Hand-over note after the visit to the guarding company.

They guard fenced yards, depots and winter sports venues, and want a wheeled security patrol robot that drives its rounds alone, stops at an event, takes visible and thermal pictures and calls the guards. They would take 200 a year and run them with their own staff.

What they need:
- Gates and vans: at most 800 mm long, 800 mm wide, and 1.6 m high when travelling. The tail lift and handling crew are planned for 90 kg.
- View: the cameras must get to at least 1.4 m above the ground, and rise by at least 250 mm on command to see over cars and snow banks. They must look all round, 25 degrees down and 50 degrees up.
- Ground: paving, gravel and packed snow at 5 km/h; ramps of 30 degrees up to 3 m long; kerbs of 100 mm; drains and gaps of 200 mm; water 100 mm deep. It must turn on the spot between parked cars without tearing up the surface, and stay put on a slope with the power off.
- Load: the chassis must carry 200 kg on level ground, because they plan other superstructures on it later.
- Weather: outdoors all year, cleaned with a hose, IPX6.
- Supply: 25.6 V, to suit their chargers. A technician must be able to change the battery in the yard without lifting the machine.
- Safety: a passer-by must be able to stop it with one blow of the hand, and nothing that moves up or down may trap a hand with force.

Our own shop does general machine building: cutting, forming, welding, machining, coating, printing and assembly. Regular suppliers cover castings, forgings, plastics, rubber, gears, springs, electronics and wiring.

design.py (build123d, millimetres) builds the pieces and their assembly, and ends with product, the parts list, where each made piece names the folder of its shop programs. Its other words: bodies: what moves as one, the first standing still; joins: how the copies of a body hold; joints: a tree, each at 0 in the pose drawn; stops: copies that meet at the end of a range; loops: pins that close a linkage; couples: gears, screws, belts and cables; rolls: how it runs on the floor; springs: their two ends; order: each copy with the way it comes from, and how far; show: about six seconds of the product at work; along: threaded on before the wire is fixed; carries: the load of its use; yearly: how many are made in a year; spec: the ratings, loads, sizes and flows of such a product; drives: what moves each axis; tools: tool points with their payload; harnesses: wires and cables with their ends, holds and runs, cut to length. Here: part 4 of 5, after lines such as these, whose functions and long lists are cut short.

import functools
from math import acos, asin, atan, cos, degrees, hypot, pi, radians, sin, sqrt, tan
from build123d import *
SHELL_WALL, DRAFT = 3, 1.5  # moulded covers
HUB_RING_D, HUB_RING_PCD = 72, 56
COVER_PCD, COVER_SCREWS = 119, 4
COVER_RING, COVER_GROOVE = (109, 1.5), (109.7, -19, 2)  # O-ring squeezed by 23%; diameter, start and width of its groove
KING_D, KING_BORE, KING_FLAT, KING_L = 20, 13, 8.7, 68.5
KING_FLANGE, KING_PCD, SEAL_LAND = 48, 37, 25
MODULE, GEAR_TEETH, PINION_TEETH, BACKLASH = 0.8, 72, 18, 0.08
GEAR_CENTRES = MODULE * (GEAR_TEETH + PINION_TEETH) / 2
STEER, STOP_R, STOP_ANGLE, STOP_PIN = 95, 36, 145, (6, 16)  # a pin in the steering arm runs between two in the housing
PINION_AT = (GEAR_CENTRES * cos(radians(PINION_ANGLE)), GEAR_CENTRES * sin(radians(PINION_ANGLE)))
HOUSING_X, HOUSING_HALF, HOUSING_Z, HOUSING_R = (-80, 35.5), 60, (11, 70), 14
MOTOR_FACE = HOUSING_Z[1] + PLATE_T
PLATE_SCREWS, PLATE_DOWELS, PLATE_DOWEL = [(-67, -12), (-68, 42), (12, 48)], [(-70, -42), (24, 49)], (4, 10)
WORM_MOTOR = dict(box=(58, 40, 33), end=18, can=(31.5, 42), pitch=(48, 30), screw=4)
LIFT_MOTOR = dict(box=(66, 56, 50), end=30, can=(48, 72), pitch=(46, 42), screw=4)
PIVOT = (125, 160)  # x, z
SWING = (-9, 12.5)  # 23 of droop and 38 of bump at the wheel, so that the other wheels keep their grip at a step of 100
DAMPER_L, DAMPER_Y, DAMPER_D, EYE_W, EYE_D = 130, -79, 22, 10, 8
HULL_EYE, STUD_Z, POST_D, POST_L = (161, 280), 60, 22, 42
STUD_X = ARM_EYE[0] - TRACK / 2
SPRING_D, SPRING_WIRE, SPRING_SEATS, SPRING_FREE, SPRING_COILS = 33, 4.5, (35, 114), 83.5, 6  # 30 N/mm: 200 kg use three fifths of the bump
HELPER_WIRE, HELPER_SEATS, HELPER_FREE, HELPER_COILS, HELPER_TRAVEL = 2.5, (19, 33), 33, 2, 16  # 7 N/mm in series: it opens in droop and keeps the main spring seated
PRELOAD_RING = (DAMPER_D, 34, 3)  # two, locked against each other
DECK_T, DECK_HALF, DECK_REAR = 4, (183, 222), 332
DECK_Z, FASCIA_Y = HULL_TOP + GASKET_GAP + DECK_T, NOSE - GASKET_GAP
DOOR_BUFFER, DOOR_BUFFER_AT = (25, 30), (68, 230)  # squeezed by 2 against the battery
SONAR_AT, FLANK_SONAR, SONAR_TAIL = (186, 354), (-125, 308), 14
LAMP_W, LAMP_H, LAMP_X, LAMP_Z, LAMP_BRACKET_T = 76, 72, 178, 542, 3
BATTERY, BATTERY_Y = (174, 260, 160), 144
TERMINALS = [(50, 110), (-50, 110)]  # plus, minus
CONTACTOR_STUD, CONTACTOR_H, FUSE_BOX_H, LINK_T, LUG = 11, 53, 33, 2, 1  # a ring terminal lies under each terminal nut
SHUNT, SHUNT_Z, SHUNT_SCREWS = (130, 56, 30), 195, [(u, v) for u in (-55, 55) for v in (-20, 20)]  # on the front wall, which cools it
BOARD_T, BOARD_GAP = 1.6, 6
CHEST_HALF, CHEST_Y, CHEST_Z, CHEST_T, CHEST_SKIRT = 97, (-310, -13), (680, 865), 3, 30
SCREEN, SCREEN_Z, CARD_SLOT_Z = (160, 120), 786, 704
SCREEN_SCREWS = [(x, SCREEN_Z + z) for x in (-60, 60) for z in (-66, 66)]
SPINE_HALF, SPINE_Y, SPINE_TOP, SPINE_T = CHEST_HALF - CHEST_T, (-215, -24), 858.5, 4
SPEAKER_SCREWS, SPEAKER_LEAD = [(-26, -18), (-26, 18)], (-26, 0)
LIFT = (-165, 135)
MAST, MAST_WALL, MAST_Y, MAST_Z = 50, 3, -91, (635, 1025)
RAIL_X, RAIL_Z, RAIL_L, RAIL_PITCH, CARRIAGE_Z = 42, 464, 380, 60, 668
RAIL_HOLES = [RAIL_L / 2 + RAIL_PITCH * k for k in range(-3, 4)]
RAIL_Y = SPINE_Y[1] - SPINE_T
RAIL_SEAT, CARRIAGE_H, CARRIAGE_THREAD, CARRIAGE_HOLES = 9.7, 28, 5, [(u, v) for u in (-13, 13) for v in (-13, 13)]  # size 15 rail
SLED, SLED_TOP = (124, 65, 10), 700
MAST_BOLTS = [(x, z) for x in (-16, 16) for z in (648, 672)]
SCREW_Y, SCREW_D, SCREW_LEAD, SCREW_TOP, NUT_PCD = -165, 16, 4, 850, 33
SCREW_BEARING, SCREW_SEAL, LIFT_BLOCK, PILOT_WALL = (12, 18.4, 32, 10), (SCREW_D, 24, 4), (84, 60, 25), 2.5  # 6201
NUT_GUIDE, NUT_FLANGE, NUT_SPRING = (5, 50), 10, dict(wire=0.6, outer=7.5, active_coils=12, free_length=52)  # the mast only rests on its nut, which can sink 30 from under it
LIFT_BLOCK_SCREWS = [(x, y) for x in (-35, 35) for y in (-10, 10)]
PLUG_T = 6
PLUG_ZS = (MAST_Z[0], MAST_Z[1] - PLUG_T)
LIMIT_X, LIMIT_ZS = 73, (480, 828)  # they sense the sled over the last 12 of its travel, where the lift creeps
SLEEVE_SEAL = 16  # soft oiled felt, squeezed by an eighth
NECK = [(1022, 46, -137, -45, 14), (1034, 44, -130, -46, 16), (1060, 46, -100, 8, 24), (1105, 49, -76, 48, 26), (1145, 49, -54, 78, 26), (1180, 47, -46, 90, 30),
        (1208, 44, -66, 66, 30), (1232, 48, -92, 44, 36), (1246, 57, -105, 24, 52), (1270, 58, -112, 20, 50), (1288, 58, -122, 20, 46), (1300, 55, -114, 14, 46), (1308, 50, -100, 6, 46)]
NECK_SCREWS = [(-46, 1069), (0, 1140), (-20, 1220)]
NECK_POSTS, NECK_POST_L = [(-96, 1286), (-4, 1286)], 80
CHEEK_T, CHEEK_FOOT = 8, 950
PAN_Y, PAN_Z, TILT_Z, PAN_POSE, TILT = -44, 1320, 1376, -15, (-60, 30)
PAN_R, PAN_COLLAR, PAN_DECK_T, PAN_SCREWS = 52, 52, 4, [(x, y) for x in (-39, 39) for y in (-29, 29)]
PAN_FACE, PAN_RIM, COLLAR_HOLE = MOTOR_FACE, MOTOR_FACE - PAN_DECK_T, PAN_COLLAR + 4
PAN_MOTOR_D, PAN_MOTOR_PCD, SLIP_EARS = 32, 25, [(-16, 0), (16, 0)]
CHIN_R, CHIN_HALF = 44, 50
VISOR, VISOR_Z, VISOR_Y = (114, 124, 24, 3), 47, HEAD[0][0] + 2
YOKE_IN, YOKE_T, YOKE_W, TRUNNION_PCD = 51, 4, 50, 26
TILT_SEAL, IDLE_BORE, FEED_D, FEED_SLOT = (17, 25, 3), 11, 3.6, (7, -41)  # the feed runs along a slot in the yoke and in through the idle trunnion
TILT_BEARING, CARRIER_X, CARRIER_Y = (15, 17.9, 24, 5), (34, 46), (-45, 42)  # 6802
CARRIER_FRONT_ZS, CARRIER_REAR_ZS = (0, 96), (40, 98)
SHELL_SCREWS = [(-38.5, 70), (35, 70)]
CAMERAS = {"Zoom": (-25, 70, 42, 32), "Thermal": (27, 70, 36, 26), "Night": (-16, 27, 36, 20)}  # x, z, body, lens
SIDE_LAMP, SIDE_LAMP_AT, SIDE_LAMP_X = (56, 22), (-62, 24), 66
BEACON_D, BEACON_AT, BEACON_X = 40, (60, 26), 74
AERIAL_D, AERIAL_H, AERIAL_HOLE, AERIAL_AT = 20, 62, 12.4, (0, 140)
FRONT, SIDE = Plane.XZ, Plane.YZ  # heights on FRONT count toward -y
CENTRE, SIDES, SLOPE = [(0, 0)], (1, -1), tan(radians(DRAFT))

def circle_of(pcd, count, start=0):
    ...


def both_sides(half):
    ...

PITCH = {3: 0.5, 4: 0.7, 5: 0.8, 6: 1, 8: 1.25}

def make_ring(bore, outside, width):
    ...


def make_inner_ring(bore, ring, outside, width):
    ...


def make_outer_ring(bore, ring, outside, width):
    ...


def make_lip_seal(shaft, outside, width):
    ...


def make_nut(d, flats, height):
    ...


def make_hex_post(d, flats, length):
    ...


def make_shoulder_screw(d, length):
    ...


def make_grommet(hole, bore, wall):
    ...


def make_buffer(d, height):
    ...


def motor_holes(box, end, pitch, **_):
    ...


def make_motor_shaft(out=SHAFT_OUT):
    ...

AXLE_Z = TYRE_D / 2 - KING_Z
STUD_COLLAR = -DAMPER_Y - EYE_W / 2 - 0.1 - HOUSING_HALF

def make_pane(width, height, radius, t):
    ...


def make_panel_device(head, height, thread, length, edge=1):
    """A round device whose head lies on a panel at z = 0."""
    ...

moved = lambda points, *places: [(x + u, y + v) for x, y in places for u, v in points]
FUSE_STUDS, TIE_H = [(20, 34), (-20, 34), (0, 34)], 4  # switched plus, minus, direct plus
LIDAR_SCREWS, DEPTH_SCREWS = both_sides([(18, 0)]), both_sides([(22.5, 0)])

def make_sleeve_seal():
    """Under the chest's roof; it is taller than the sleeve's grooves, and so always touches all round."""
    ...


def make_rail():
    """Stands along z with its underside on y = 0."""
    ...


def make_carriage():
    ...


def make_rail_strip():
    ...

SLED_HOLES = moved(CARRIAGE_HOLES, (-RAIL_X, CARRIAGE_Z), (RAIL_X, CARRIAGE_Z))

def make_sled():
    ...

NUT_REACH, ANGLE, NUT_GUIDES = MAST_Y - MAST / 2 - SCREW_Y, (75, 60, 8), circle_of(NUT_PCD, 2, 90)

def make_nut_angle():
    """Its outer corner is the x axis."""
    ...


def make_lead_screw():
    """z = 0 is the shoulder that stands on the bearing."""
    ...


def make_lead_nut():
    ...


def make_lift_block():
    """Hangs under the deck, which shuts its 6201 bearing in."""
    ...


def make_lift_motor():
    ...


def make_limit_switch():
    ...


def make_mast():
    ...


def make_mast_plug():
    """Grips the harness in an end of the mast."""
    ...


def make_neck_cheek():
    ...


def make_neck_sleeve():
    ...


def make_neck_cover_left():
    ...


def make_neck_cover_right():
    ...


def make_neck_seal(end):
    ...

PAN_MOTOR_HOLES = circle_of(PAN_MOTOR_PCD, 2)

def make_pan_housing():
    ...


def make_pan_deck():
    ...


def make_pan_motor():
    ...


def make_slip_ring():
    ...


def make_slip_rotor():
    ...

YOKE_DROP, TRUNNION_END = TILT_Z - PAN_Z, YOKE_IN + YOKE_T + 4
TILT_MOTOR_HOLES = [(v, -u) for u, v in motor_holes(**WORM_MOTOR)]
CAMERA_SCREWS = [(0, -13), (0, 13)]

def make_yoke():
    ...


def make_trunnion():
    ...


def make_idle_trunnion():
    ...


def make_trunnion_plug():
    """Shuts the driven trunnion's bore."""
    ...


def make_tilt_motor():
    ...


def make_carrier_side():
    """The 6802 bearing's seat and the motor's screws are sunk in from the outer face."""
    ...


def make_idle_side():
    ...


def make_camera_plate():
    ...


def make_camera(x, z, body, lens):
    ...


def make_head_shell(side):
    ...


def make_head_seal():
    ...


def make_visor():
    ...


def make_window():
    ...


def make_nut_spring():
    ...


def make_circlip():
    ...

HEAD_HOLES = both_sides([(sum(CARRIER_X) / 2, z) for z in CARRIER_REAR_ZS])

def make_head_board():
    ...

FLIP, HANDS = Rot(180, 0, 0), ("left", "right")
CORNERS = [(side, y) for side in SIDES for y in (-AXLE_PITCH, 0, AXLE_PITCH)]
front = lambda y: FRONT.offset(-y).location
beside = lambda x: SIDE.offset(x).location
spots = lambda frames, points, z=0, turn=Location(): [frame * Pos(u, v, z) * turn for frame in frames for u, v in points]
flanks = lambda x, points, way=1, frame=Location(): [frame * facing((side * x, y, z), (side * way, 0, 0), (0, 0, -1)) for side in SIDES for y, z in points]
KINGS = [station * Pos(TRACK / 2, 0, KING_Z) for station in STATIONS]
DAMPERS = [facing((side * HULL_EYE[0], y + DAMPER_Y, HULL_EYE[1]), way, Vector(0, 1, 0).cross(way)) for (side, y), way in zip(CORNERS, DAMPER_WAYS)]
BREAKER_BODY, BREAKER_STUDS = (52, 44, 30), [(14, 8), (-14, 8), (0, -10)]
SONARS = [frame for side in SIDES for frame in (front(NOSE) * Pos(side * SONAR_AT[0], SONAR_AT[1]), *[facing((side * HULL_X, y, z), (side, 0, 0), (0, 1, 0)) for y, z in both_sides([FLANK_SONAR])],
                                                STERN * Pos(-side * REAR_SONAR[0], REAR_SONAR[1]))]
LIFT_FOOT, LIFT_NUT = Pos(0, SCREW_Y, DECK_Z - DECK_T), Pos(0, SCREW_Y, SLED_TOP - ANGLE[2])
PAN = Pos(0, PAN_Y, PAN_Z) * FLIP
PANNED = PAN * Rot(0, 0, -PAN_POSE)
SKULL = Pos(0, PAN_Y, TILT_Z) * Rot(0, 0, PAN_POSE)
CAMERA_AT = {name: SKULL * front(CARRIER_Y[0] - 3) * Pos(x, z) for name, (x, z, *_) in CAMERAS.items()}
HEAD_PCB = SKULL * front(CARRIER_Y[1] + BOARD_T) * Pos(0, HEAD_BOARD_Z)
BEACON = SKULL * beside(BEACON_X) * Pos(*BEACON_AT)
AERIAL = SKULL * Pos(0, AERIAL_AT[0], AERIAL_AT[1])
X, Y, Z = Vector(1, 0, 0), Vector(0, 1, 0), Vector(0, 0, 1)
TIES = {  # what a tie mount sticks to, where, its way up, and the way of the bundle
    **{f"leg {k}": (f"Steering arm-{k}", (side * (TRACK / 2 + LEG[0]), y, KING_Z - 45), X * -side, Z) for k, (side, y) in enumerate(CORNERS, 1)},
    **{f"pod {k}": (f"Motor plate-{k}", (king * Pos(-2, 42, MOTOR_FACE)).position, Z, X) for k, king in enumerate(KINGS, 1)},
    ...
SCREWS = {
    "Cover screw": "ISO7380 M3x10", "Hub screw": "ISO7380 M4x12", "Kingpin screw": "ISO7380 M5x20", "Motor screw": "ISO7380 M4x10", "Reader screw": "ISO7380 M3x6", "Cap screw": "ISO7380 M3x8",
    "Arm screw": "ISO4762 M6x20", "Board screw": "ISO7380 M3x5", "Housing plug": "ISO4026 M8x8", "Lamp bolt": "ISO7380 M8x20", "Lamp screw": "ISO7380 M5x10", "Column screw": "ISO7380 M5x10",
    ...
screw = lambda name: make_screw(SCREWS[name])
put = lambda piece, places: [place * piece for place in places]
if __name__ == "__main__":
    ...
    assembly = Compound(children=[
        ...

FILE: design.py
        Pos(0, MAST_Y, CHEST_Z[1] - CHEST_T - SLEEVE_SEAL) * make_sleeve_seal(),  # Sleeve seal

        *put(make_rail(), [Pos(side * RAIL_X, RAIL_Y, RAIL_Z) for side in SIDES]),  # Rail
        *put(make_carriage(), [Pos(side * RAIL_X, RAIL_Y, CARRIAGE_Z) for side in SIDES]),  # Carriage
        *put(make_rail_strip(), spots([front(SPINE_Y[1] + 6)], both_sides([(RAIL_X, RAIL_Z)]))),  # Rail strip
        *put(screw("Rail screw"), spots([front(RAIL_Y - RAIL_SEAT)], both_sides([(RAIL_X, RAIL_Z + z) for z in RAIL_HOLES[::2]]))),  # Rail screw
        front(RAIL_Y - CARRIAGE_H) * make_sled(),  # Sled
        *put(screw("Sled screw"), spots([front(RAIL_Y - CARRIAGE_H)], SLED_HOLES, SLED[2])),  # Sled screw
        Pos(0, MAST_Y - MAST / 2, SLED_TOP) * FLIP * make_nut_angle(),  # Nut angle
        *put(screw("Mast bolt"), spots([front(MAST_Y - MAST / 2 - ANGLE[2])], MAST_BOLTS)),  # Mast bolt
        LIFT_NUT * make_lead_nut(),  # Lead nut
        *put(make_shoulder_screw(*NUT_GUIDE), spots([LIFT_NUT], NUT_GUIDES, 0, FLIP)),  # Nut guide
        *put(make_nut_spring(), spots([LIFT_NUT], NUT_GUIDES, -NUT_GUIDE[1])),  # Nut spring
        LIFT_FOOT * make_lead_screw(),  # Lead screw
        LIFT_FOOT * Pos(0, 0, -11.05) * make_circlip(),  # Circlip
        LIFT_FOOT * Pos(0, 0, -SCREW_BEARING[3]) * make_inner_ring(*SCREW_BEARING),  # Lift bearing inner
        LIFT_FOOT * Pos(0, 0, -SCREW_BEARING[3]) * make_outer_ring(*SCREW_BEARING),  # Lift bearing outer
        LIFT_FOOT * make_lift_block(),  # Lift block
        *put(screw("Lift block screw"), spots([LIFT_FOOT], LIFT_BLOCK_SCREWS, DECK_T)),  # Lift block screw
        LIFT_FOOT * Pos(0, 0, -LIFT_BLOCK[2]) * make_lift_motor(),  # Lift motor
        LIFT_FOOT * Pos(0, 0, -LIFT_BLOCK[2]) * make_motor_shaft(),  # Lift motor shaft
        *put(screw("Lift motor screw"), spots([LIFT_FOOT], motor_holes(**LIFT_MOTOR), -6)),  # Lift motor screw
        *put(make_limit_switch(), spots([front(RAIL_Y)], [(LIMIT_X, z) for z in LIMIT_ZS])),  # Limit switch
        *put(screw("Switch screw"), spots([front(RAIL_Y - 16)], [(LIMIT_X, z + v) for z in LIMIT_ZS for v in (-6, 6)])),  # Switch screw
        Pos(0, RAIL_Y - CARRIAGE_H - SLED[2] / 2, DECK_Z) * FLIP * make_buffer(20, 8),  # Lower buffer
        Pos(0, SCREW_Y, CHEST_Z[1] - CHEST_T) * make_buffer(30, 5),  # Upper buffer
        Pos(0, MAST_Y, 0) * make_mast(),  # Mast
        *put(make_mast_plug(), [Pos(0, MAST_Y, z) for z in PLUG_ZS]),  # Mast plug
        *put(make_neck_cheek(), [beside(MAST / 2), beside(-MAST / 2 - CHEEK_T)]),  # Neck cheek
        Pos(0, MAST_Y, 0) * make_neck_sleeve(),  # Neck sleeve
        make_neck_cover_left(),  # Neck cover left
        make_neck_cover_right(),  # Neck cover right
        make_neck_seal(0),  # Throat seal
        make_neck_seal(-1),  # Nape seal
        Pos(0, PAN_Y, NECK[-1][0] - SHELL_WALL) * make_grommet(COLLAR_HOLE, PAN_COLLAR - 0.4, SHELL_WALL),  # Collar grommet
        *put(make_hex_post(4, 7, NECK_POST_L), spots([beside(-NECK_POST_L / 2)], NECK_POSTS)),  # Neck post
        *put(screw("Neck screw"), flanks(MAST / 2 + CHEEK_T + SHELL_WALL, NECK_SCREWS) + flanks(NECK_POST_L / 2 + SHELL_WALL, NECK_POSTS)),  # Neck screw

        PAN * Pos(0, 0, PAN_RIM) * make_pan_deck(),  # Pan deck
        PAN * make_pan_housing(),  # Pan housing
        *put(screw("Pan housing screw"), spots([PAN], PAN_SCREWS, PAN_FACE)),  # Pan housing screw
        PAN * Pos(0, -GEAR_CENTRES, PAN_FACE) * FLIP * make_pan_motor(),  # Pan motor
        PAN * Pos(0, -GEAR_CENTRES, PAN_FACE) * FLIP * make_motor_shaft(),  # Pan motor shaft
        *put(screw("Pan motor screw"), spots([PAN * Pos(0, -GEAR_CENTRES)], PAN_MOTOR_HOLES, PAN_RIM, FLIP)),  # Pan motor screw
        PAN * Pos(0, 0, PAN_FACE) * make_slip_ring(),  # Slip ring
        PAN * Pos(0, 0, PAN_FACE) * make_slip_rotor(),  # Slip ring rotor
        *put(screw("Slip ring screw"), spots([PAN], SLIP_EARS, PAN_FACE + 2)),  # Slip ring screw
        SKULL * make_yoke(),  # Yoke
        *put(screw("Yoke screw"), spots([SKULL], circle_of(KING_PCD, 4, 45), YOKE_T - YOKE_DROP)),  # Yoke screw
        PANNED * Pos(0, 0, 2.5) * make_ring(FEED_D, KING_BORE, PLUG_T),  # Pan grommet
        flanks(0, CENTRE, 1, SKULL)[0] * make_trunnion(),  # Trunnion
        flanks(TRUNNION_END, CENTRE, 1, SKULL)[0] * make_trunnion_plug(),  # Trunnion plug
        flanks(0, CENTRE, 1, SKULL)[1] * make_idle_trunnion(),  # Idle trunnion
        flanks(TRUNNION_END, CENTRE, -1, SKULL)[1] * make_ring(FEED_D, IDLE_BORE, PLUG_T),  # Trunnion grommet
        *put(make_lip_seal(*TILT_SEAL), flanks(CHIN_HALF, CENTRE, -1, SKULL)),  # Tilt seal
        *put(screw("Trunnion screw"), flanks(TRUNNION_END, circle_of(TRUNNION_PCD, 3, 90), 1, SKULL)),  # Trunnion screw
        *put(make_inner_ring(*TILT_BEARING), flanks(CARRIER_X[1], CENTRE, -1, SKULL)),  # Tilt bearing inner
        *put(make_outer_ring(*TILT_BEARING), flanks(CARRIER_X[1], CENTRE, -1, SKULL)),  # Tilt bearing outer
        SKULL * beside(CARRIER_X[0]) * make_carrier_side(),  # Carrier side
        SKULL * Rot(0, 0, 180) * beside(CARRIER_X[0]) * make_idle_side(),  # Idle side
        flanks(CARRIER_X[0], CENTRE, 1, SKULL)[0] * make_tilt_motor(),  # Tilt motor
        flanks(CARRIER_X[0], CENTRE, 1, SKULL)[0] * make_motor_shaft(12.5),  # Tilt motor shaft
        *put(screw("Tilt motor screw"), spots([SKULL * beside(CARRIER_X[1])], TILT_MOTOR_HOLES)),  # Tilt motor screw
        SKULL * front(CARRIER_Y[0]) * make_camera_plate(),  # Camera plate
        *put(screw("Carrier screw"), spots([SKULL * front(CARRIER_Y[0] - 3)], both_sides([(sum(CARRIER_X) / 2, z) for z in CARRIER_FRONT_ZS]))),  # Carrier screw
        CAMERA_AT["Zoom"] * make_camera(*CAMERAS["Zoom"]),  # Zoom camera
        CAMERA_AT["Thermal"] * make_camera(*CAMERAS["Thermal"]),  # Thermal camera
        CAMERA_AT["Night"] * make_camera(*CAMERAS["Night"]),  # Night camera
        *put(screw("Camera screw"), spots(CAMERA_AT.values(), CAMERA_SCREWS, -3, FLIP)),  # Camera screw
        HEAD_PCB * make_head_board(),  # Head board
        *put(screw("Head board screw"), spots([SKULL * front(CARRIER_Y[1] + BOARD_T)], HEAD_HOLES, 0, FLIP)),  # Head board screw
        SKULL * make_head_shell(1),  # Head left
        SKULL * make_head_shell(-1),  # Head right
        SKULL * make_head_seal(),  # Head seal
        *put(screw("Shell screw"), flanks(CARRIER_X[1] + SHELL_WALL, SHELL_SCREWS, 1, SKULL)),  # Shell screw
        SKULL * front(VISOR_Y) * make_visor(),  # Visor
        SKULL * front(VISOR_Y) * Pos(*CAMERAS["Thermal"][:2]) * make_window(),  # Thermal window
        *put(make_pane(*SIDE_LAMP[::-1], 4.8, 11.5), flanks(SIDE_LAMP_X, [SIDE_LAMP_AT], 1, SKULL)),  # Side lamp
        BEACON * make_panel_device(BEACON_D, 32, 16, 10, 12),  # Beacon
        BEACON * Pos(0, 0, -SHELL_WALL) * FLIP * make_nut(16, 20, 4),  # Beacon nut
        AERIAL * make_panel_device(AERIAL_D, AERIAL_H, 12, 9, 3),  # Aerial
        AERIAL * Pos(0, 0, -SHELL_WALL - 0.1) * FLIP * make_nut(12, 16, 4),  # Aerial nut
    ])

# The product

STEEL, CASE_STEEL, SHEET, ALLOY, PROFILE = "mild steel S235", "case-hardening steel 16MnCr5", "aluminium 5052-H32", "aluminium 6061-T6", "aluminium 6063-T6"
BLACK, WHITE, PALE, DYED, DARK = "#15171d paint", "#e9edf2 paint", "aluminium", "black anodised", "#191b22 plastic"
FOAM = ("foam", "black foam")  # closed-cell EPDM, self-adhesive on one face
MADE = {
    "Post rib": (STEEL, BLACK), "Lead block": ("rubber EPDM", "black rubber"), "Cap gasket": FOAM, "Hood gasket": FOAM, "Fascia gasket": FOAM,
    "Hull half": (STEEL, BLACK), "Front wall": (STEEL, BLACK), "Rear wall": (STEEL, BLACK), "Bulkhead": (STEEL, BLACK), "Pivot bracket": (STEEL, BLACK), "Damper post": ("structural steel S355", BLACK),
    "Bumper stay": (STEEL, BLACK), "Bumper": (STEEL, BLACK), "Guard": (STEEL, BLACK), "Lamp bracket": (STEEL, BLACK), "Fascia": (SHEET, WHITE), "Column": (SHEET, BLACK),
    "Tyre": ("rubber NR", "black rubber"), "Hub shell": (ALLOY, DYED), "Hub cover": (ALLOY, DYED), "Hub ring": ("stainless steel 304", "stainless steel"), "Seal sleeve": ("stainless steel 303", "stainless steel"),
    "Axle": ("alloy steel 42CrMo4", "zinc steel"), "Steering arm": (ALLOY, PALE), "Kingpin": ("alloy steel 42CrMo4", "zinc steel"), "Gear": (CASE_STEEL, "blackened steel"), "Pinion": (CASE_STEEL, "blackened steel"),
    "Lead seal": ("rubber EPDM", "black rubber"), "Steering housing": (ALLOY, PALE), "Motor plate": (SHEET, DYED), "Housing cap": ("ASA", DARK), "Swing arm": (ALLOY, DYED), "Pivot pin": ("stainless steel 303", "stainless steel"),
    "Damper stud": ("alloy steel 42CrMo4", "zinc steel"), "Spring": ("spring steel", BLACK), "Battery pad": FOAM, "Power tray": ("galvanised steel DX51D", "zinc steel"), "Link bar": ("copper", "tin"),
    "Corner board": ("FR4", "green plastic"), "Main board": ("FR4", "green plastic"), "Head board": ("FR4", "green plastic"), "Shelf": ("galvanised steel DX51D", "zinc steel"),
    "Deck gasket": FOAM, "Deck": (SHEET, "#3c4454 paint"), "Side panel": (SHEET, WHITE), "Hood": ("ASA", "#6f7b90 plastic"), "Spine back": (SHEET, BLACK),
    "Spine left": (SHEET, BLACK), "Spine right": (SHEET, BLACK), "Chest roof": (SHEET, BLACK), "Chest side": (SHEET, BLACK), "Waist plate": (SHEET, BLACK),
    "Chest panel": (SHEET, "#1f2538 paint"), "Waist": ("ASA", DARK), "Lidar window": ("acrylic", "#222b40 plastic"), "Box bracket": (SHEET, BLACK), "Side box": ("HDPE", "#e9edf2 plastic"), "Neck wiper": ("rubber EPDM", "black rubber"),
    "Rail strip": (STEEL, "zinc steel"), "Sled": (ALLOY, PALE), "Lift block": (ALLOY, PALE), "Nut angle": (ALLOY, PALE), "Mast": (PROFILE, PALE), "Mast plug": ("rubber EPDM", "black rubber"),
    "Neck cheek": (SHEET, PALE), "Neck sleeve": ("HDPE", DARK), "Neck cover left": ("ASA", DARK),
    "Neck cover right": ("ASA", DARK), "Pan deck": (SHEET, PALE), "Pan housing": (ALLOY, PALE), "Yoke": (SHEET, BLACK), "Trunnion": ("stainless steel 303", "stainless steel"), "Carrier side": (ALLOY, PALE),
    "Idle side": (ALLOY, PALE), "Camera plate": (SHEET, PALE), "Head left": ("ASA", "#39445a plastic"), "Head right": ("ASA", "#39445a plastic"),
    "Head seal": FOAM, "Visor": ("acrylic", "#222b40 plastic"), "Idle trunnion": ("stainless steel 303", "stainless steel"), "Trunnion plug": ("rubber EPDM", "black rubber"),
    "Tray bracket": (STEEL, BLACK), "Runner": (STEEL, BLACK), "Trunk": (STEEL, BLACK), "Skid": (STEEL, BLACK), "Skid stay": (STEEL, BLACK), "Battery door": (SHEET, BLACK), "Stop plate": (SHEET, PALE),
    "Kingpin spacer": ("steel C45", "blackened steel"), "Spring coupler": ("acetal (POM)", DARK), "Helper spring": ("spring steel", BLACK), "Nut spring": ("stainless steel 304", "stainless steel"),
    "Door gasket": FOAM, "Trunk gasket": FOAM, "Sleeve seal": ("felt", "black felt"), "Throat seal": FOAM, "Nape seal": FOAM,
}
STANDARD = {
    "Fan nut": "ISO10511 M4", "Battery nut": "ISO4032 M6", "Terminal nut": "ISO4032 M5", "Axle nut": "ISO4032 M14x1.5", "Column nut": "CLINCH M5", "Tray nut": "CLINCH M5", "Deck nut": "CLINCH M5",
    "Spine nut": "CLINCH M6", "Chest nut": "CLINCH M6", "Front nut": "CLINCH M4", "Unit nut": "CLINCH M4", "Cover O-ring": "ORING {}x{}".format(*COVER_RING), "Box insert": "INSERT M5x4",
    "Pivot clip": "DIN6799 9", "Damper clip": "DIN6799 6", "Lower buffer": "FOOT 20x8", "Upper buffer": "FOOT 30x5", "Door buffer": "FOOT {}x{}".format(*DOOR_BUFFER), "Door nut": "CLINCH M5",
    "Stop pin": "ISO2338 {}x{}".format(*STOP_PIN), "Plate dowel": "ISO2338 {}x{}".format(*PLATE_DOWEL),
    **{f"{place} bearing {ring}": f"BEARING {size}" for place, size in (("Wheel", 6202), ("Lift", 6201), ("Tilt", 6802)) for ring in ("inner", "outer")},
}


def threads(d, start, end, places=CENTRE, on=Plane.XY, pitch=None, male=False):
    return [{"male": male, "d": d, "pitch": pitch or PITCH[d], "from": list(on.from_local_coords((u, v, start))), "to": list(on.from_local_coords((u, v, end)))} for u, v in places]


def unit(name, material, finish, grams, *thread_sets):
    return {"bought": name, "material": material, "finish": finish, "grams": grams, **({"threads": sum(thread_sets, [])} if thread_sets else {})}


HUB_UNIT = "frameless outer-rotor brushless motor 112 x 26, 30 poles, 24 V 200 W, 7 N m, 9 A, 0.45 ohm, with Hall sensors, thermistor and encoder reader"
STEER_UNIT = "worm gear motor 24 V 30 rpm, 1.8 N m, 1.2 A, 58 x 40, short can, shaft 8 mm"
TILT_UNIT = "worm gear motor 24 V 10 rpm, 3.5 N m, 0.8 A, 58 x 40, short can, with absolute encoder on its output shaft"
LIFT_UNIT = "worm gear motor 24 V 50 W 10:1, 300 rpm, 0.9 N m, 2.2 A, with encoder"
PAN_UNIT = "planetary gear motor 32 mm, 24 V, 40 rpm, 0.7 N m, 0.4 A"
DAMPER_UNIT, RAIL_UNIT, SCREW_UNIT = "oil damper 149 mm extended, stroke 46, ball-joint eyes 8 mm, with end buffers", "profile rail and carriage 15, standard, 380 long, 11.4 kN", "lead screw Tr16 x 4 with bronze flange nut, end machined with a plain seal land"
LAMP_UNIT, SLIP_UNIT, SPEAKER_UNIT = "LED work lamp 24 V 12 W, IP67", "capsule slip ring 22 mm, 5 x 2 A and 100BASE-TX", "outdoor loudspeaker 8 ohm 15 W, IP66"
ISOLATOR_UNIT = "battery isolator switch with 100 A circuit breaker and rotary knob 22 mm, IP67"
BOUGHT = {
    "Tube plug": unit("ribbed tube plug 30 x 2", "LDPE", DARK, 5),
    "Guard plug": unit("ribbed tube plug 25 x 2", "LDPE", DARK, 4),
    "Tube insert": unit("threaded tube insert 25 x 2, M8", "PA6", DARK, 12, threads(8, 2, -20)),
    "Lamp": unit(LAMP_UNIT, "aluminium", BLACK, 260, threads(5, LAMP_W / 2, LAMP_W / 2 - 10, on=SIDE), threads(5, -LAMP_W / 2, 10 - LAMP_W / 2, on=SIDE)),
    "Lamp lens": unit(LAMP_UNIT, "PC", "white plastic", 8),
    "Sonar": unit("ultrasonic range sensor M18, 5 V, addressed on a single-wire bus, IP67", "PBT", "white plastic", 20, threads(18, 0, -SONAR_TAIL, pitch=1, male=True)),
    "Sonar nut": unit("panel nut M18 x 1", "brass", "nickel", 7, threads(18, 0, 4, pitch=1)),
    "Hull grommet": unit("rubber grommet 12 x 6 x 2", "rubber", "black rubber", 1),
    "Lamp grommet": unit("rubber grommet 12 x 3 x 2", "rubber", "black rubber", 1),
    "Trunk grommet": unit("rubber grommet 12 x 6 x 1.5", "rubber", "black rubber", 1),
    "Lift grommet": unit("rubber grommet 12 x 3.5 x 4", "rubber", "black rubber", 1),
    "Chest grommet": unit("split rubber grommet 20 x 8 x 4", "rubber", "black rubber", 3),
    "Collar grommet": unit("rubber grommet 56 x 51.6 x 3", "rubber", "black rubber", 4),
    "Pan grommet": unit("rubber sleeve grommet 13 x 3.6 x 6", "rubber", "black rubber", 0.9),
    "Trunnion grommet": unit("split rubber sleeve grommet 11 x 3.6 x 6", "rubber", "black rubber", 0.6),
    "Vent plug": unit("membrane vent plug for a 12 mm hole", "rubber", "black rubber", 1),
    "Tie mount": unit("self-adhesive cable tie mount 13 x 13", "PA6", DARK, 0.6),
    "Drain": unit("one-way rubber drain plug for a 12 mm hole", "rubber", "black rubber", 1),
    "Axle grommet": unit("rubber sleeve grommet 8 x 6.5 x 5", "rubber", "black rubber", 0.1),
    "Axle key": unit("parallel key DIN6885 A 6 x 6 x 16, steel C45", "steel", "steel", 4.2),
    "Spacer": unit("spacer ring 5.3 x 10 x 2", "stainless steel 304", "stainless steel", 0.9),
    "Standoff": unit("blind clinch standoff M3, 8 long, barrel 4.2", "steel", "zinc steel", 0.7, threads(3, 8, 4)),
    "Wheel stator": unit(HUB_UNIT, "steel", "copper", 900),
    "Wheel rotor": unit(HUB_UNIT, "steel", "nickel", 390),
    "Brake": unit("permanent-magnet power-off brake 18 N m, 24 V 15 W, bore 20 with keyway: magnet body", "steel", "zinc steel", 330),
    "Brake disc": unit("permanent-magnet power-off brake 18 N m: armature 74", "steel", "steel", 175, threads(4, 20, 12, circle_of(HUB_RING_PCD, 3))),
    "Hub screw": unit("button head sealing screw M4 x 12 with captive O-ring", "stainless steel 304", "stainless steel", 1.6, threads(4, 0, -12, male=True)),
    **{f"Kingpin bearing {ring}": unit("angular contact ball bearing 7004 AC 20 x 42 x 12, sealed, ground for pairing with light preload", "bearing steel 100Cr6", "steel", grams) for ring, grams in (("inner", 22), ("outer", 46))},
    "Wheel encoder ring": unit("magnetic encoder ring 72 x 60, incremental, self-adhesive", "ferrite", DARK, 5),
    "Wheel seal": unit("rotary shaft seal 20 x 30 x 5, type A, nbr", "rubber", "black rubber", 4),
    "Kingpin seal": unit("rotary shaft seal 25 x 42 x 7, type A, nbr", "rubber", "black rubber", 10),
    "Lift seal": unit("rotary shaft seal 16 x 24 x 4, type A, nbr", "rubber", "black rubber", 2),
    "Tilt seal": unit("rotary shaft seal 17 x 25 x 3, type A, nbr", "rubber", "black rubber", 1.5),
    "Kingpin nut": unit("self-locking slotted nut M20 x 1", "steel", "steel", 20, threads(KING_D, 0, 6, pitch=1)),
    "Encoder ring": unit("magnetic encoder ring 54 x 42, absolute, self-adhesive", "ferrite", DARK, 4),
    "Encoder reader": unit("magnetic encoder reader, absolute 14 bit, 5 V, PWM output", "PBT", DARK, 4),
    "Steering motor": unit(STEER_UNIT, "zinc alloy", "zinc alloy", 370, threads(4, 0, -8, motor_holes(**WORM_MOTOR))),
    "Steering motor shaft": unit(STEER_UNIT, "steel", "steel", 16),
    "Neck post": unit("hexagon standoff M4 x 80, female at both ends", "aluminium", PALE, 8.5, threads(4, 0, 12), threads(4, NECK_POST_L, NECK_POST_L - 12)),
    "Nut guide": unit("shoulder screw 5 x 50, M4", "steel", "blackened steel", 10, threads(4, 0, -7, male=True)),
    "Pivot bush": unit("flanged plain bush 12 x 14 x 15, flange 20, plastic", "filled pa6 with solid lubricant", "dark grey plastic", 1.1),
    "Damper": unit(DAMPER_UNIT, "aluminium", BLACK, 70, threads(DAMPER_D, 12, 30, pitch=1, male=True)),
    "Damper rod": unit(DAMPER_UNIT, "steel", "blackened steel", 70),
    "Preload ring": unit("slotted ring nut M22 x 1", "aluminium", BLACK, 4, threads(DAMPER_D, 0, PRELOAD_RING[2], pitch=1)),
    "Battery": unit("LiFePO4 battery 25.6 V 42 Ah, 100 A, 200 A for 10 s, IP65, with protection board and gauge on CAN, 15 A fuse and blocking diode in its charge port, thermistor and 40 W heater foil with thermostat", "steel", "#2b4a7a paint", 10500, threads(6, BATTERY[2] + 12, BATTERY[2] + 24, TERMINALS, male=True)),
    "Contactor": unit("sealed DC contactor 100 A, coil 24 V 4 W", "PA6", DARK, 190, threads(5, CONTACTOR_H, CONTACTOR_H + 10, both_sides([(CONTACTOR_STUD, 0)]), male=True)),
    "Precharge resistor": unit("wirewound precharge resistor 4.7 ohm 10 W with thermal fuse, on two M5 lugs", "ceramic", "white plastic", 12),
    "Shunt regulator": unit("shunt regulator with braking resistor, clamps at 30 V, 10 A, for mounting on a steel wall", "aluminium", DYED, 330, threads(3, 0, 8, SHUNT_SCREWS)),
    "Fuse box": unit("fuse box 100 A with minus bus, plug outputs: 6 x 20 A, 15 A and 7.5 A switched, 7.5 A direct", "PA6", DARK, 220, threads(5, FUSE_BOX_H, FUSE_BOX_H + 10, FUSE_STUDS, male=True)),
    "Isolator knob": unit(ISOLATOR_UNIT, "PA6", "red plastic", 30, threads(22, 0, -14, pitch=1.5, male=True)),
    "Isolator": unit(ISOLATOR_UNIT, "PA6", DARK, 130, threads(22, 0, -14, pitch=1.5), threads(5, -BREAKER_BODY[2] - 3, -BREAKER_BODY[2] - 13, BREAKER_STUDS, male=True)),
    "Charge socket": unit("charge socket 22 mm, 2 poles, 20 A, with cap, IP67", "PA6", DARK, 25, threads(22, 0, -18, pitch=1, male=True)),
    "Charge socket nut": unit("panel nut M22 x 1", "brass", "nickel", 10, threads(22, 0, 5, pitch=1)),
    "Computer": unit("embedded vision computer, 9 to 36 V, 25 W, with CAN, Ethernet, USB and amplifier", "aluminium", "dark grey paint", 850),
    "Router": unit("industrial 5G router with inertial unit, 9 to 36 V, 6 W", "aluminium", "grey paint", 300),
    "Fan": unit("fan 80 x 25, 24 V 2 W, IP68", "PBT", DARK, 80),
    "Fan grille": unit("fan grille 80 with filter mat", "ABS", "#2c3342 plastic", 25),
    "Stop button": unit("emergency stop button 22 mm, 40 mm head, twist release", "PA6", "red plastic", 28, threads(22, 0, -14, pitch=1.5, male=True)),
    "Stop contacts": unit("contact block for a 22 mm emergency stop, 2 NC", "PA6", "grey plastic", 32, threads(22, 0, -14, pitch=1.5)),
    "Display": unit("8 inch touch display with microphone, USB-C, 5 V 5 W", "glass", "#27304a plastic", 420, threads(3, 0, -8, moved(SCREEN_SCREWS, (0, -SCREEN_Z)))),
    "Lidar": unit("2D lidar 25 m, USB, 5 V 2 W", "PC", DARK, 130, threads(3, 0, 8, LIDAR_SCREWS)),
    "Depth camera": unit("stereo depth camera, USB, 5 V 3 W", "aluminium", "#4a5068 paint", 150, threads(3, 0, 8, DEPTH_SCREWS)),
    "Speaker": unit(SPEAKER_UNIT, "ASA", "#d5d9e0 plastic", 480, threads(5, 0, 10, SPEAKER_SCREWS)),
    "Speaker grille": unit(SPEAKER_UNIT, "ASA", DARK, 40),
    "Rail": unit(RAIL_UNIT, "steel", "steel", 550),
    "Carriage": unit(RAIL_UNIT, "steel", "steel", 180, threads(4, CARRIAGE_H, CARRIAGE_H - CARRIAGE_THREAD, CARRIAGE_HOLES, FRONT)),
    "Lead screw": unit(SCREW_UNIT, "steel", "steel", 490),
    "Lead nut": unit(SCREW_UNIT, "bronze", "bronze", 160),
    "Circlip": {**unit("shaft circlip DIN 471 12 x 1, groove 11.5 x 1.1", "spring steel", "blackened steel", 0.5), "flexible": True},
    "Lift motor": unit(LIFT_UNIT, "zinc alloy", "zinc alloy", 900, threads(4, 0, -8, motor_holes(**LIFT_MOTOR))),
    "Lift motor shaft": unit(LIFT_UNIT, "steel", "steel", 16),
    "Limit switch": unit("inductive proximity switch 18 x 24 x 36, 24 V, range 8 mm", "PBT", "orange plastic", 25),
    "Pan motor": unit(PAN_UNIT, "steel", "nickel", 210, threads(3, 0, -7, PAN_MOTOR_HOLES)),
    "Pan motor shaft": unit(PAN_UNIT, "steel", "steel", 16),
    "Slip ring": unit(SLIP_UNIT, "PC", DARK, 18),
    "Slip ring rotor": unit(SLIP_UNIT, "PC", DARK, 6),
    "Tilt motor": unit(TILT_UNIT, "zinc alloy", "zinc alloy", 380, threads(4, 0, -8, motor_holes(**WORM_MOTOR))),
    "Tilt motor shaft": unit(TILT_UNIT, "steel", "steel", 16),
    "Zoom camera": unit("zoom camera module 2 MP, 2.7 to 8 mm, Ethernet, 12 V 3 W", "aluminium", BLACK, 110, threads(3, 0, 7, CAMERA_SCREWS)),
    "Thermal camera": unit("thermal camera module 384 x 288, Ethernet, 12 V 2 W", "aluminium", BLACK, 90, threads(3, 0, 7, CAMERA_SCREWS)),
    "Night camera": unit("night camera module 1080p, 150 degrees, Ethernet, 12 V 2 W", "aluminium", BLACK, 50, threads(3, 0, 7, CAMERA_SCREWS)),
    "Thermal window": unit("germanium window 34 x 3, hard carbon coated", "glass", "#2a3040 plastic", 14),
    "Side lamp": unit("LED fill lamp 56 x 22, 12 V 1 W, IP67", "PC", "white plastic", 14),
    "Beacon": unit("red LED signal lamp 40 mm, M16, 12 V 1 W", "PC", "#d8144a plastic", 30, threads(16, 0, -10, pitch=1, male=True)),
    "Beacon nut": unit("panel nut M16 x 1", "brass", "nickel", 5, threads(16, 0, 4, pitch=1)),
    "Aerial": unit("satellite receiver in a stub aerial 20 x 62, M12, 3.3 V", "ASA", DARK, 25, threads(12, 0, -9, pitch=1, male=True)),
    "Aerial nut": unit("panel nut M12 x 1", "brass", "nickel", 4, threads(12, 0, 4, pitch=1)),
}
pieces = {name: {"folder": name.lower().replace(" ", "_"), "material": material, "finish": finish} for name, (material, finish) in MADE.items()}
pieces |= {name: {"bought": size, "material": "stainless steel 304", "finish": "stainless steel"} for name, size in SCREWS.items()} | {name: {"bought": size} for name, size in STANDARD.items()} | BOUGHT
pieces["Damper stud"]["threads"] = threads(8, -STUD_COLLAR - 2.4, -STUD_COLLAR - 14, male=True)
pieces["Steering housing"]["threads"] = [thread for side in SIDES for thread in threads(8, side * HOUSING_HALF, side * 44.5, [(STUD_X, STUD_Z)], FRONT)]

point = lambda frame, *local: (frame * Pos(*local)).position
way = lambda frame, *local: point(frame, *local) - frame.position
batch = lambda name, count, k=1: [f"{name}-{count * (k - 1) + n + 1}" for n in range(count)]
bearing = lambda name, n=1: [f"{name} bearing inner-{n}", f"{name} bearing outer-{n}"]
joined = lambda copies, other, how: [[copy, other, how] for copy in copies]
group = lambda name, *steps: {"group": name, "steps": list(steps)}


def step(copies, *path):
    """Puts copies in along path, which is given from their place outward."""
    copies = [copies] if isinstance(copies, str) else copies
    return {"put": copies, **({"path": list(path)} if path[1:] else {"from": path[0].normalized(), "travel": path[0].length} if path else {})}


def from_both_sides(name, count, *path, across=X):
    """count copies on the left, then as many on the right; the first move is that far outward."""
    return [step(batch(name, count, k), across * side * path[0], *path[1:]) for k, side in enumerate(SIDES, 1)]


def mounts_on(*copies, then=()):
    """Steps that stick the tie mounts onto these copies."""
    return [step(f"Tie mount-{k}", up * 10, *then) for k, (copy, _, up, _) in enumerate(TIES.values(), 1) if copy in copies]


def kingpin_joins(k, housing):
    return [*joined([*batch("Kingpin bearing outer", 2, k), f"Kingpin seal-{k}"], housing, "press"), *joined(batch("Kingpin bearing inner", 2, k), f"Kingpin-{k}", "press"), [f"Encoder ring-{k}", f"Gear-{k}", "glue"],
            [f"Gear-{k}", f"Kingpin-{k}", "glue"]]  # retaining compound takes up the flat's play


bodies, joints, joins, stops, loops, couples, springs, drives = {"hull": ["Hull half-1"]}, [], [], [], [], [], [], []
corner_steps, cap_steps = [], []
PLACES = [f"{place} {hand}" for hand in ("left", "right") for place in ("front", "middle", "rear")]
for k, (place, (side, y), king, strut) in enumerate(zip(PLACES, CORNERS, KINGS, DAMPERS), 1):
    one = lambda *names: [f"{name}-{k}" for name in names]
    many = lambda name, count: batch(name, count, k)
    out, along, half, inward = X * side, way(strut, 0, 0, 1), f"Hull half-{1 + (side < 0)}", Y * (-1 if y > 0 else 1)
    arm, fork, wheel, pinion, damper, rod, coupler = (f"{place} {name}" for name in ("arm", "fork", "wheel", "pinion", "damper", "damper rod", "spring coupler"))
    swing, steer, stroke = (f"{place} {name}" for name in ("suspension", "steering", "damper stroke"))
    arm_stop, *housing_stops = many("Stop pin", 3)
    bodies[arm] = [*one("Swing arm", "Steering housing", "Motor plate", "Steering motor", "Encoder reader", "Lead block", "Cap gasket", "Housing plug", "Housing cap", "Kingpin seal", "Damper stud"), f"Damper clip-{k + 6}", *many("Arm screw", 4),
                   *many("Pivot bush", 2), *many("Kingpin bearing outer", 2), *many("Motor screw", 3), *many("Reader screw", 2), *many("Plate screw", 3), *many("Cap screw", 4), *many("Plate dowel", 2),
                   *housing_stops, f"Tie screw-{k}", f"Tie mount-{k + 6}"]
    bodies[fork] = [*one("Steering arm", "Lead seal", "Kingpin", "Kingpin spacer", "Gear", "Kingpin nut", "Encoder ring", "Axle", "Axle key", "Axle nut", "Seal sleeve", "Wheel stator", "Brake", "Tie mount"), *many("Axle grommet", 2),
                    *many("Kingpin screw", 4), *many("Kingpin bearing inner", 2), *many("Wheel bearing inner", 2), arm_stop]
    bodies[wheel] = [*one("Hub shell", "Hub cover", "Cover O-ring", "Tyre", "Hub ring", "Wheel rotor", "Brake disc", "Wheel encoder ring", "Wheel seal"), *many("Cover screw", COVER_SCREWS), *many("Hub screw", 3), *many("Wheel bearing outer", 2)]
    bodies |= {pinion: one("Pinion", "Steering motor shaft"), damper: one("Damper", "Helper spring") + many("Preload ring", 2), coupler: one("Spring coupler", "Spring"), rod: one("Damper rod")}
    joints += [
        {"name": swing, "type": "hinge", "on": "hull", "moves": arm, "at": [side * PIVOT[0], y, PIVOT[1]], "axis": Y * -side, "range": SWING},
        {"name": steer, "type": "hinge", "on": arm, "moves": fork, "at": point(king, 0, 0, 35), "axis": Z, "range": [-STEER, STEER]},
        {"name": wheel, "type": "hinge", "on": fork, "moves": wheel, "at": point(king, 0, 0, AXLE_Z), "axis": X},
        {"name": pinion, "type": "hinge", "on": arm, "moves": pinion, "at": point(king, *PINION_AT, MOTOR_FACE), "axis": Z},
        {"name": damper, "type": "hinge", "on": "hull", "moves": damper, "at": strut.position, "axis": Y},
        {"name": stroke, "type": "slide", "on": damper, "moves": rod, "at": point(strut, 0, 0, 68), "axis": along},
        {"name": coupler, "type": "slide", "on": damper, "moves": coupler, "at": point(strut, 0, 0, HELPER_SEATS[1]), "axis": along, "range": [0, HELPER_TRAVEL], "holds_by": "load"},
    ]
    loops.append({"between": [rod, arm], "at": point(strut, 0, 0, DAMPER_L), "axis": Y})
    stops += [{"joint": swing, "at": end, "between": one("Damper rod", "Damper")} for end in SWING]
    stops += [{"joint": steer, "at": turn * STEER, "between": [arm_stop, pin]} for turn, pin in zip(SIDES, housing_stops)]
    stops.append({"joint": coupler, "at": 0, "between": [f"Spring coupler-{k}", f"Preload ring-{2 * k - 1}"]})
    couples.append({"follows": pinion, "drive": steer, "ratio": -GEAR_TEETH / PINION_TEETH, "between": one("Pinion", "Gear")})
    springs += [{"copy": f"{name}-{k}", "from": [foot, point(strut, 0, 0, seats[0])], "to": [head, point(strut, 0, 0, seats[1])]}
                for name, foot, head, seats in (("Spring", coupler, rod, SPRING_SEATS), ("Helper spring", damper, coupler, HELPER_SEATS))]
    # 18 N m take 23 A in the phases and are allowed for 10 s: a step of 100, taken at 0.5 m/s on dry ground, or 3 m of a 30 degree ramp. The sealed hub sheds the heat of 4 N m without end and of 7 N m for ten minutes; its thermistor derates it
    # The mast is lowered on slopes over 25 degrees; the brakes then hold on 30, nose up or down
    drives += [{"joint": wheel, "by": one("Wheel stator", "Wheel rotor"), "rated": 7, "peak": 18, "speed": 1160, "brake": True},
               {"joint": steer, "by": one("Steering motor", "Steering motor shaft"), "rated": 7, "peak": 14, "speed": 45}]
    joins += [*joined(one("Pivot bracket", "Damper post"), half, "weld"), *joined(many("Standoff", 4), half, "press"), *joined(many("Pivot bush", 2), f"Swing arm-{k}", "press"), *kingpin_joins(k, f"Steering housing-{k}"),
              *joined(one("Tyre", "Wheel rotor"), f"Hub shell-{k}", "glue"), [f"Wheel bearing outer-{2 * k}", f"Hub shell-{k}", "press"], [*one("Wheel encoder ring", "Hub cover"), "glue"],
              *joined([f"Wheel bearing outer-{2 * k - 1}", *one("Wheel seal", "Cover O-ring")], f"Hub cover-{k}", "press"), *joined([*one("Axle key"), *many("Wheel bearing inner", 2)], f"Axle-{k}", "press"),
              *joined(many("Pivot clip", 2), f"Pivot pin-{k}", "snap"), [*one("Damper clip", "Damper post"), "snap"], [f"Damper clip-{k + 6}", f"Damper stud-{k}", "snap"],
              [f"Hull grommet-{k}", half, "press"], *joined(one("Lead block", "Cap gasket"), f"Motor plate-{k}", "glue"), [*one("Lead seal", "Steering arm"), "glue"],
              *joined([f"Seal sleeve-{k}", *many("Axle grommet", 2)], f"Axle-{k}", "glue"), [*one("Motor plate", "Steering housing"), "glue"],  # liquid sealant, which also fills each grommet between its wires
              [*one("Hub ring", "Hub shell"), "glue"], [arm_stop, f"Steering arm-{k}", "press"], *joined(housing_stops + many("Plate dowel", 2), f"Steering housing-{k}", "press"),
              [*one("Pinion", "Steering motor shaft"), "glue"], *joined(one("Wheel stator", "Brake"), f"Axle-{k}", "glue")]  # retaining compound; the flat and the key carry the torque
    corner_steps += [
        group(f"stator {k}", step(one("Axle")), step(one("Axle key"), Z * -20), step(f"Axle grommet-{2 * k - 1}", out * -20), step(f"Axle grommet-{2 * k}", Z * 20), step(one("Wheel stator"), out * 60), step(one("Brake"), out * 50)),
        group(f"cover {k}", step(one("Hub cover")), step(bearing("Wheel", 2 * k - 1), out * 30), step(one("Wheel seal"), out * -20), step(one("Wheel encoder ring"), out * 20), step(one("Cover O-ring"), out * 20)),
        group(f"wheel {k}", step(one("Hub shell")), step(bearing("Wheel", 2 * k), out * -60), step(one("Brake disc"), out * -60), step(one("Hub ring"), out * 20), step(many("Hub screw", 3), out * 30),
              step(one("Wheel rotor"), out * -60), step(one("Tyre"), out * -70), step(f"@stator {k}", out * -70), step(f"@cover {k}", out * -60), step(many("Cover screw", COVER_SCREWS), out * -50), step(one("Seal sleeve"), out * -40)),
        group(f"fork {k}", step(one("Steering arm")), *mounts_on(f"Steering arm-{k}"), step(one("Lead seal"), Z * 20), step(arm_stop, Z * 20), step(one("Kingpin"), Z * 20), step(many("Kingpin screw", 4), Z * -30)),
        group(f"steering drive {k}", step(one("Motor plate")), *mounts_on(f"Motor plate-{k}"), step(one("Lead block"), Z * 20), step(one("Cap gasket"), Z * 40), step(one("Steering motor", "Steering motor shaft"), Z * 50),
              step(many("Motor screw", 3), Z * -30), step(one("Pinion"), Z * -20), step(one("Encoder reader"), Z * 50), step(many("Reader screw", 2), Z * 50)),
        group(f"arm {k}", step(one("Swing arm")), step(f"Pivot bush-{2 * k - 1}", Y * side * -30), step(f"Pivot bush-{2 * k}", Y * side * 30)),
        group(f"corner {k}", step(one("Steering housing")), step(f"@arm {k}", out * -40), step(many("Arm screw", 4)[::2], out * -40), step(many("Arm screw", 4)[1::2], Z * -40), step(one("Damper stud"), Y * -30),
              step(one("Housing plug"), Y * 20), step(housing_stops, Z * -20), step(many("Plate dowel", 2), Z * 20), step(bearing("Kingpin", 2 * k - 1), Z * -40), step(one("Kingpin seal"), Z * -30),
              step(f"@fork {k}", Z * -90), step(one("Kingpin spacer"), Z * 60), step(bearing("Kingpin", 2 * k), Z * 50), step(one("Gear"), Z * 40), step(one("Kingpin nut"), Z * 30),
              step(one("Encoder ring"), Z * 20), step(f"@steering drive {k}", Z * 40), step(many("Plate screw", 3), Z * 60), step(one("Tie screw"), Z * -90), step(f"@wheel {k}", out * 100), step(one("Axle nut"), out * -30)),
        step(f"@corner {k}", out * 120), step(one("Pivot pin"), inward * 100, Z * -100), step(many("Pivot clip", 2), (out - Z) * 25),
        group(f"strut {k}", step(one("Damper", "Damper rod")), step(one("Spring"), along * -130), step(one("Spring coupler"), along * -60), step(one("Helper spring"), along * -60),
              *[step(ring, along * -40) for ring in many("Preload ring", 2)]),
        step(f"@strut {k}", Y * -25, out * 220), step([f"Damper clip-{k}", f"Damper clip-{k + 6}"], Z * 60, out * 200),
    ]
    cap_steps += [step(one("Housing cap"), Z * 60, out * 140), step(many("Cap screw", 4), Z * 30)]

ACROSS, AHEAD = way(SKULL, 1, 0, 0), way(SKULL, 0, -1, 0)
first = lambda *names: [f"{name}-1" for name in names]
bodies["mast"] = [*first("Sled", "Mast", "Nut angle", "Lead nut", "Neck sleeve", "Neck cover left", "Neck cover right", "Throat seal", "Nape seal", "Collar grommet", "Pan deck", "Pan housing", "Pan motor", "Slip ring"),
                  "Kingpin seal-7", "Encoder reader-7", *batch("Nut guide", 2), *batch("Nut spring", 2), *batch("Neck post", 2),
                  f"Tie mount-{list(TIES).index('cheek') + 1}", *batch("Mast plug", 2), *batch("Carriage", 2), *batch("Sled screw", 8), *batch("Mast bolt", 4), *batch("Neck cheek", 2), *batch("Neck screw", 10), *batch("Pan housing screw", 4), *batch("Pan motor screw", 2),
                  *batch("Slip ring screw", 2), *batch("Reader screw", 2, 7), *batch("Kingpin bearing outer", 2, 7)]
bodies["lift screw"] = first("Lead screw", "Circlip", "Lift bearing inner", "Lift motor shaft")
bodies["pan pinion"] = ["Pinion-7", "Pan motor shaft-1"]
bodies["yoke"] = ["Kingpin-7", "Kingpin spacer-7", "Gear-7", "Kingpin nut-7", "Encoder ring-7", *first("Yoke", "Slip ring rotor", "Tilt motor shaft", "Pan grommet", "Trunnion", "Trunnion plug", "Idle trunnion", "Trunnion grommet"),
                  *batch("Kingpin bearing inner", 2, 7), *batch("Yoke screw", 4), *batch("Trunnion screw", 6), *batch("Tilt bearing inner", 2)]
bodies["head"] = [*first("Carrier side", "Idle side", "Tilt motor", "Camera plate", "Zoom camera", "Thermal camera", "Night camera", "Head board", "Head left", "Head right", "Head seal", "Visor", "Thermal window", "Beacon",
                         "Beacon nut", "Aerial", "Aerial nut"), *batch("Tilt bearing outer", 2), *batch("Tilt motor screw", 4), *batch("Carrier screw", 4), *batch("Camera screw", 6), *batch("Head board screw", 4),
                  *batch("Shell screw", 4), *batch("Side lamp", 2), *batch("Tilt seal", 2)]
joints += [
    {"name": "lift", "type": "slide", "on": "hull", "moves": "mast", "at": [0, MAST_Y, CARRIAGE_Z], "axis": Z, "range": LIFT},
    {"name": "lift screw", "type": "hinge", "on": "hull", "moves": "lift screw", "at": LIFT_FOOT.position, "axis": Z},
    {"name": "pan", "type": "hinge", "on": "mast", "moves": "yoke", "at": point(PAN, 0, 0, 35), "axis": Z},
    {"name": "pan pinion", "type": "hinge", "on": "mast", "moves": "pan pinion", "at": point(PAN, 0, -GEAR_CENTRES, PAN_FACE), "axis": Z},
    {"name": "tilt", "type": "hinge", "on": "yoke", "moves": "head", "at": SKULL.position, "axis": ACROSS, "range": TILT},
]
stops += [{"joint": "lift", "at": LIFT[0], "between": first("Sled", "Lower buffer")}, {"joint": "lift", "at": LIFT[1], "between": first("Lead nut", "Upper buffer")}]
couples += [{"follows": "lift screw", "drive": "lift", "ratio": -360 / SCREW_LEAD, "between": first("Lead screw", "Lead nut"), "unit": True},
            {"follows": "pan pinion", "drive": "pan", "ratio": -GEAR_TEETH / PINION_TEETH, "between": ["Pinion-7", "Gear-7"]}]
drives += [{"joint": "lift", "by": first("Lift motor", "Lift motor shaft"), "rated": 400, "peak": 700, "speed": 20},  # the screw locks itself; the mast comes down by its own 80 N only, and a hand lifts it off its nut
           {"joint": "pan", "by": first("Pan motor", "Pan motor shaft"), "rated": 2.6, "peak": 5, "speed": 60},
           {"joint": "tilt", "by": first("Tilt motor shaft", "Tilt motor"), "rated": 3.5, "peak": 6, "speed": 60}]  # the worm locks itself
HALVES, SPACERS = batch("Hull half", 2), batch("Spacer", 26)
SPACER_SEATS = [HALVES[0]] * 4 + [HALVES[1]] * 4 + first("Front wall", "Rear wall") + ["Deck-1"] * 6 + ["Front wall-1"] * 4 + ["Rear wall-1"] * 6  # under deck, hood, fascia and door
TRAY_SEATS = ["Bulkhead-1", "Tray bracket-1", "Bulkhead-1", "Tray bracket-2"]
joins += [
    [*HALVES, "weld"], *[join for half in HALVES for join in joined(first("Front wall", "Rear wall", "Bulkhead", "Trunk"), half, "weld")],  # MIG, in a jig that holds every pivot bracket and damper post
    *[join for k, half in enumerate(HALVES, 1) for join in joined([f"Runner-{k}", f"Skid stay-{k}", f"Tray bracket-{3 - k}"], half, "weld")], *joined(batch("Skid stay", 2), "Skid-1", "weld"),
    *joined([*batch("Bumper stay", 2), *batch("Guard", 2), "Damper post-1", "Damper post-4"], "Front wall-1", "weld"), *joined(batch("Bumper stay", 2), "Bumper-1", "weld"),
    *[join for k, half in enumerate(HALVES, 1) for join in joined(batch("Post rib", 2, k), half, "weld")],
    *joined(batch("Neck cheek", 2), "Mast-1", "weld"), *joined(batch("Neck cheek", 2), "Pan deck-1", "weld"), *joined(first("Spine left", "Spine right"), "Spine back-1", "weld"),  # TIG
    *joined(batch("Tube plug", 2), "Bumper-1", "press"), *[[f"{name}-{k}", f"Guard-{k}", "press"] for k in (1, 2) for name in ("Tube insert", "Guard plug")], *joined([*batch("Column nut", 4), "Deck nut-9"], "Front wall-1", "press"), ["Deck nut-10", "Rear wall-1", "press"],
    *[join for k in (1, 2) for join in joined([*batch("Deck nut", 4, k), f"Lamp grommet-{k}", f"Vent plug-{k}", *batch("Drain", 2, k)], f"Hull half-{k}", "press") + joined(batch("Box insert", 4, k), f"Side box-{k}", "press")],
    *[[*pair, "press"] for pair in zip(batch("Tray nut", 4), TRAY_SEATS)], *joined(batch("Door nut", 6), "Rear wall-1", "press"), *joined(batch("Guard plug", 2, 2), "Skid-1", "press"), ["Trunk grommet-1", "Trunk-1", "press"],
    *joined(first("Lift grommet", "Chest grommet", "Lift seal"), "Deck-1", "press"), ["Collar grommet-1", "Pan housing-1", "press"], ["Tilt seal-1", "Head left-1", "press"], ["Tilt seal-2", "Head right-1", "press"],
    *joined(batch("Standoff", 4, 7) + batch("Unit nut", 10)[6:], "Shelf-1", "press"), *joined(batch("Unit nut", 6), "Power tray-1", "press"), *joined(batch("Spine nut", 6), "Deck-1", "press"), *joined(batch("Front nut", 6), "Chest panel-1", "press"),
    *joined(batch("Chest nut", 6), "Spine left-1", "press"), *joined(batch("Chest nut", 6, 2), "Spine right-1", "press"), *kingpin_joins(7, "Pan housing-1"),
    ["Lift bearing outer-1", "Lift block-1", "press"], ["Lift bearing inner-1", "Lead screw-1", "press"], ["Tilt bearing outer-1", "Carrier side-1", "press"], ["Tilt bearing outer-2", "Idle side-1", "press"],
    ["Tilt bearing inner-1", "Trunnion-1", "press"], ["Tilt bearing inner-2", "Idle trunnion-1", "press"], ["Pinion-7", "Pan motor shaft-1", "glue"], ["Slip ring rotor-1", "Kingpin-7", "glue"],  # retaining compound; a dab of silicone
    *[[*pair, "glue"] for pair in zip(SPACERS, SPACER_SEATS)],  # so that they stay when a cover comes off
    ["Hood gasket-1", "Deck-1", "glue"], ["Fascia gasket-1", "Front wall-1", "glue"], ["Deck gasket-1", HALVES[0], "glue"],
    ["Visor-1", "Head right-1", "glue"],  # butyl tape on both shells, which peels for service
    *joined(batch("Battery pad", 2), "Battery-1", "glue"), ["Lidar window-1", "Waist-1", "glue"],
    *[[f"Tie mount-{k}", copy, "glue"] for k, (copy, *_) in enumerate(TIES.values(), 1)], *joined(batch("Mast plug", 2), "Mast-1", "glue"),
    *joined(first("Lower buffer", "Trunk gasket"), "Deck-1", "glue"), *joined(first("Upper buffer", "Neck wiper", "Sleeve seal"), "Chest roof-1", "glue"), ["Side lamp-2", "Head right-1", "glue"],
    ["Door gasket-1", "Rear wall-1", "glue"], *joined(batch("Door buffer", 2), "Battery door-1", "glue"), ["Stop plate-1", "Hood-1", "glue"], *joined(first("Throat seal", "Nape seal"), "Neck cover left-1", "glue"),
    ["Pan grommet-1", "Kingpin-7", "glue"], ["Trunnion plug-1", "Trunnion-1", "glue"], ["Trunnion grommet-1", "Idle trunnion-1", "glue"],
    *joined(first("Visor", "Thermal window", "Side lamp", "Head seal"), "Head left-1", "glue"),
]

order = [
    *[group(f"hull half {k}", step(f"Hull half-{k}"), step(batch("Deck nut", 4, k), Z * -20), step(batch("Standoff", 12, k), X * side * 40)) for k, side in enumerate(SIDES, 1)],
    group("bulkhead", step("Bulkhead-1"), step(batch("Tray nut", 4)[::2], Z * -20)), *[group(f"tray bracket {k}", step(f"Tray bracket-{k}"), step(f"Tray nut-{2 * k}", Z * -20)) for k in (1, 2)],
    group("front wall", step("Front wall-1"), step(batch("Column nut", 4), Y * 40), step("Deck nut-9", Z * -20)), group("rear wall", step("Rear wall-1"), step("Deck nut-10", Z * -20), step(batch("Door nut", 6), Y * -40)),
    step("@hull half 1"), step("@hull half 2", X * -50), *from_both_sides("Post rib", 2, -20, Z * 260), step("@bulkhead", Z * 330), step(["Trunk-1", *batch("Runner", 2)], Z * 330),
    *[step(f"@tray bracket {k}", X * side * 20, Z * 260) for k, side in enumerate(SIDES, 1)], step("@front wall", Y * -50), step("@rear wall", Y * 50), step(batch("Skid stay", 2), Z * -40), step("Skid-1", Y * 40),
    *from_both_sides("Pivot bracket", 3, 120), *from_both_sides("Damper post", 3, 60), step(batch("Bumper stay", 2) + batch("Guard", 2), Y * -40), step("Bumper-1", Y * -40),
    *from_both_sides("Hull grommet", 3, 40), *from_both_sides("Lamp grommet", 1, 30), *from_both_sides("Vent plug", 1, 30), *from_both_sides("Tube plug", 1, 30), step(batch("Drain", 4), Z * -20),
    *mounts_on(*HALVES, then=[Z * 160]), step(batch("Tube insert", 2), Z * 40), step(batch("Guard plug", 2), Z * -12, Y * -50), step("Guard plug-3", X * 30), step("Guard plug-4", X * -30),
    step("Trunk grommet-1", Y * 20), step("Shunt regulator-1", Y * 40, Z * 300), step(batch("Shunt screw", 4), Y * -30),
    *[step(f"{name}-{k}", way(sonar, 0, 0, reach)) for k, sonar in enumerate(SONARS, 1) for name, reach in (("Sonar", 50), ("Sonar nut", -25))],
    group("tray", step("Power tray-1"), step(batch("Unit nut", 6), Z * -20), *mounts_on("Power tray-1", then=[Z * 100]), step([*batch("Contactor", 2), "Fuse box-1"], Z * 100), step(batch("Unit screw", 6), Z * 100), step("Link bar-1", Z * 50)),
    step("@tray", Z * 230), step(batch("Tray screw", 4), Z * 170),
    group("battery", step("Battery-1"), step(batch("Battery pad", 2), Z * 20)), step("@battery", Y * 330),
    *[step(batch(name, count, k), X * side * -30, Y * (25 if y < 0 else -25), Z * 200) for k, (side, y) in enumerate(CORNERS, 1) for name, count in (("Corner board", 1), ("Board screw", 4))],
    step(first("Isolator knob", "Charge socket"), Y * 40), step(first("Isolator", "Charge socket nut"), Y * -30, Z * 120),
    step("Precharge resistor-1", Z * 100), step([*batch("Terminal nut", 7), *batch("Battery nut", 2)], Z * 25, Y * -40, Z * 150), step(batch("Terminal nut", 10)[7:], Y * -20, Z * 100),
    *corner_steps, *cap_steps,
    group("lift screw", step("Lead screw-1"), step(bearing("Lift"), Z * -40), step("Circlip-1", Z * -30)),
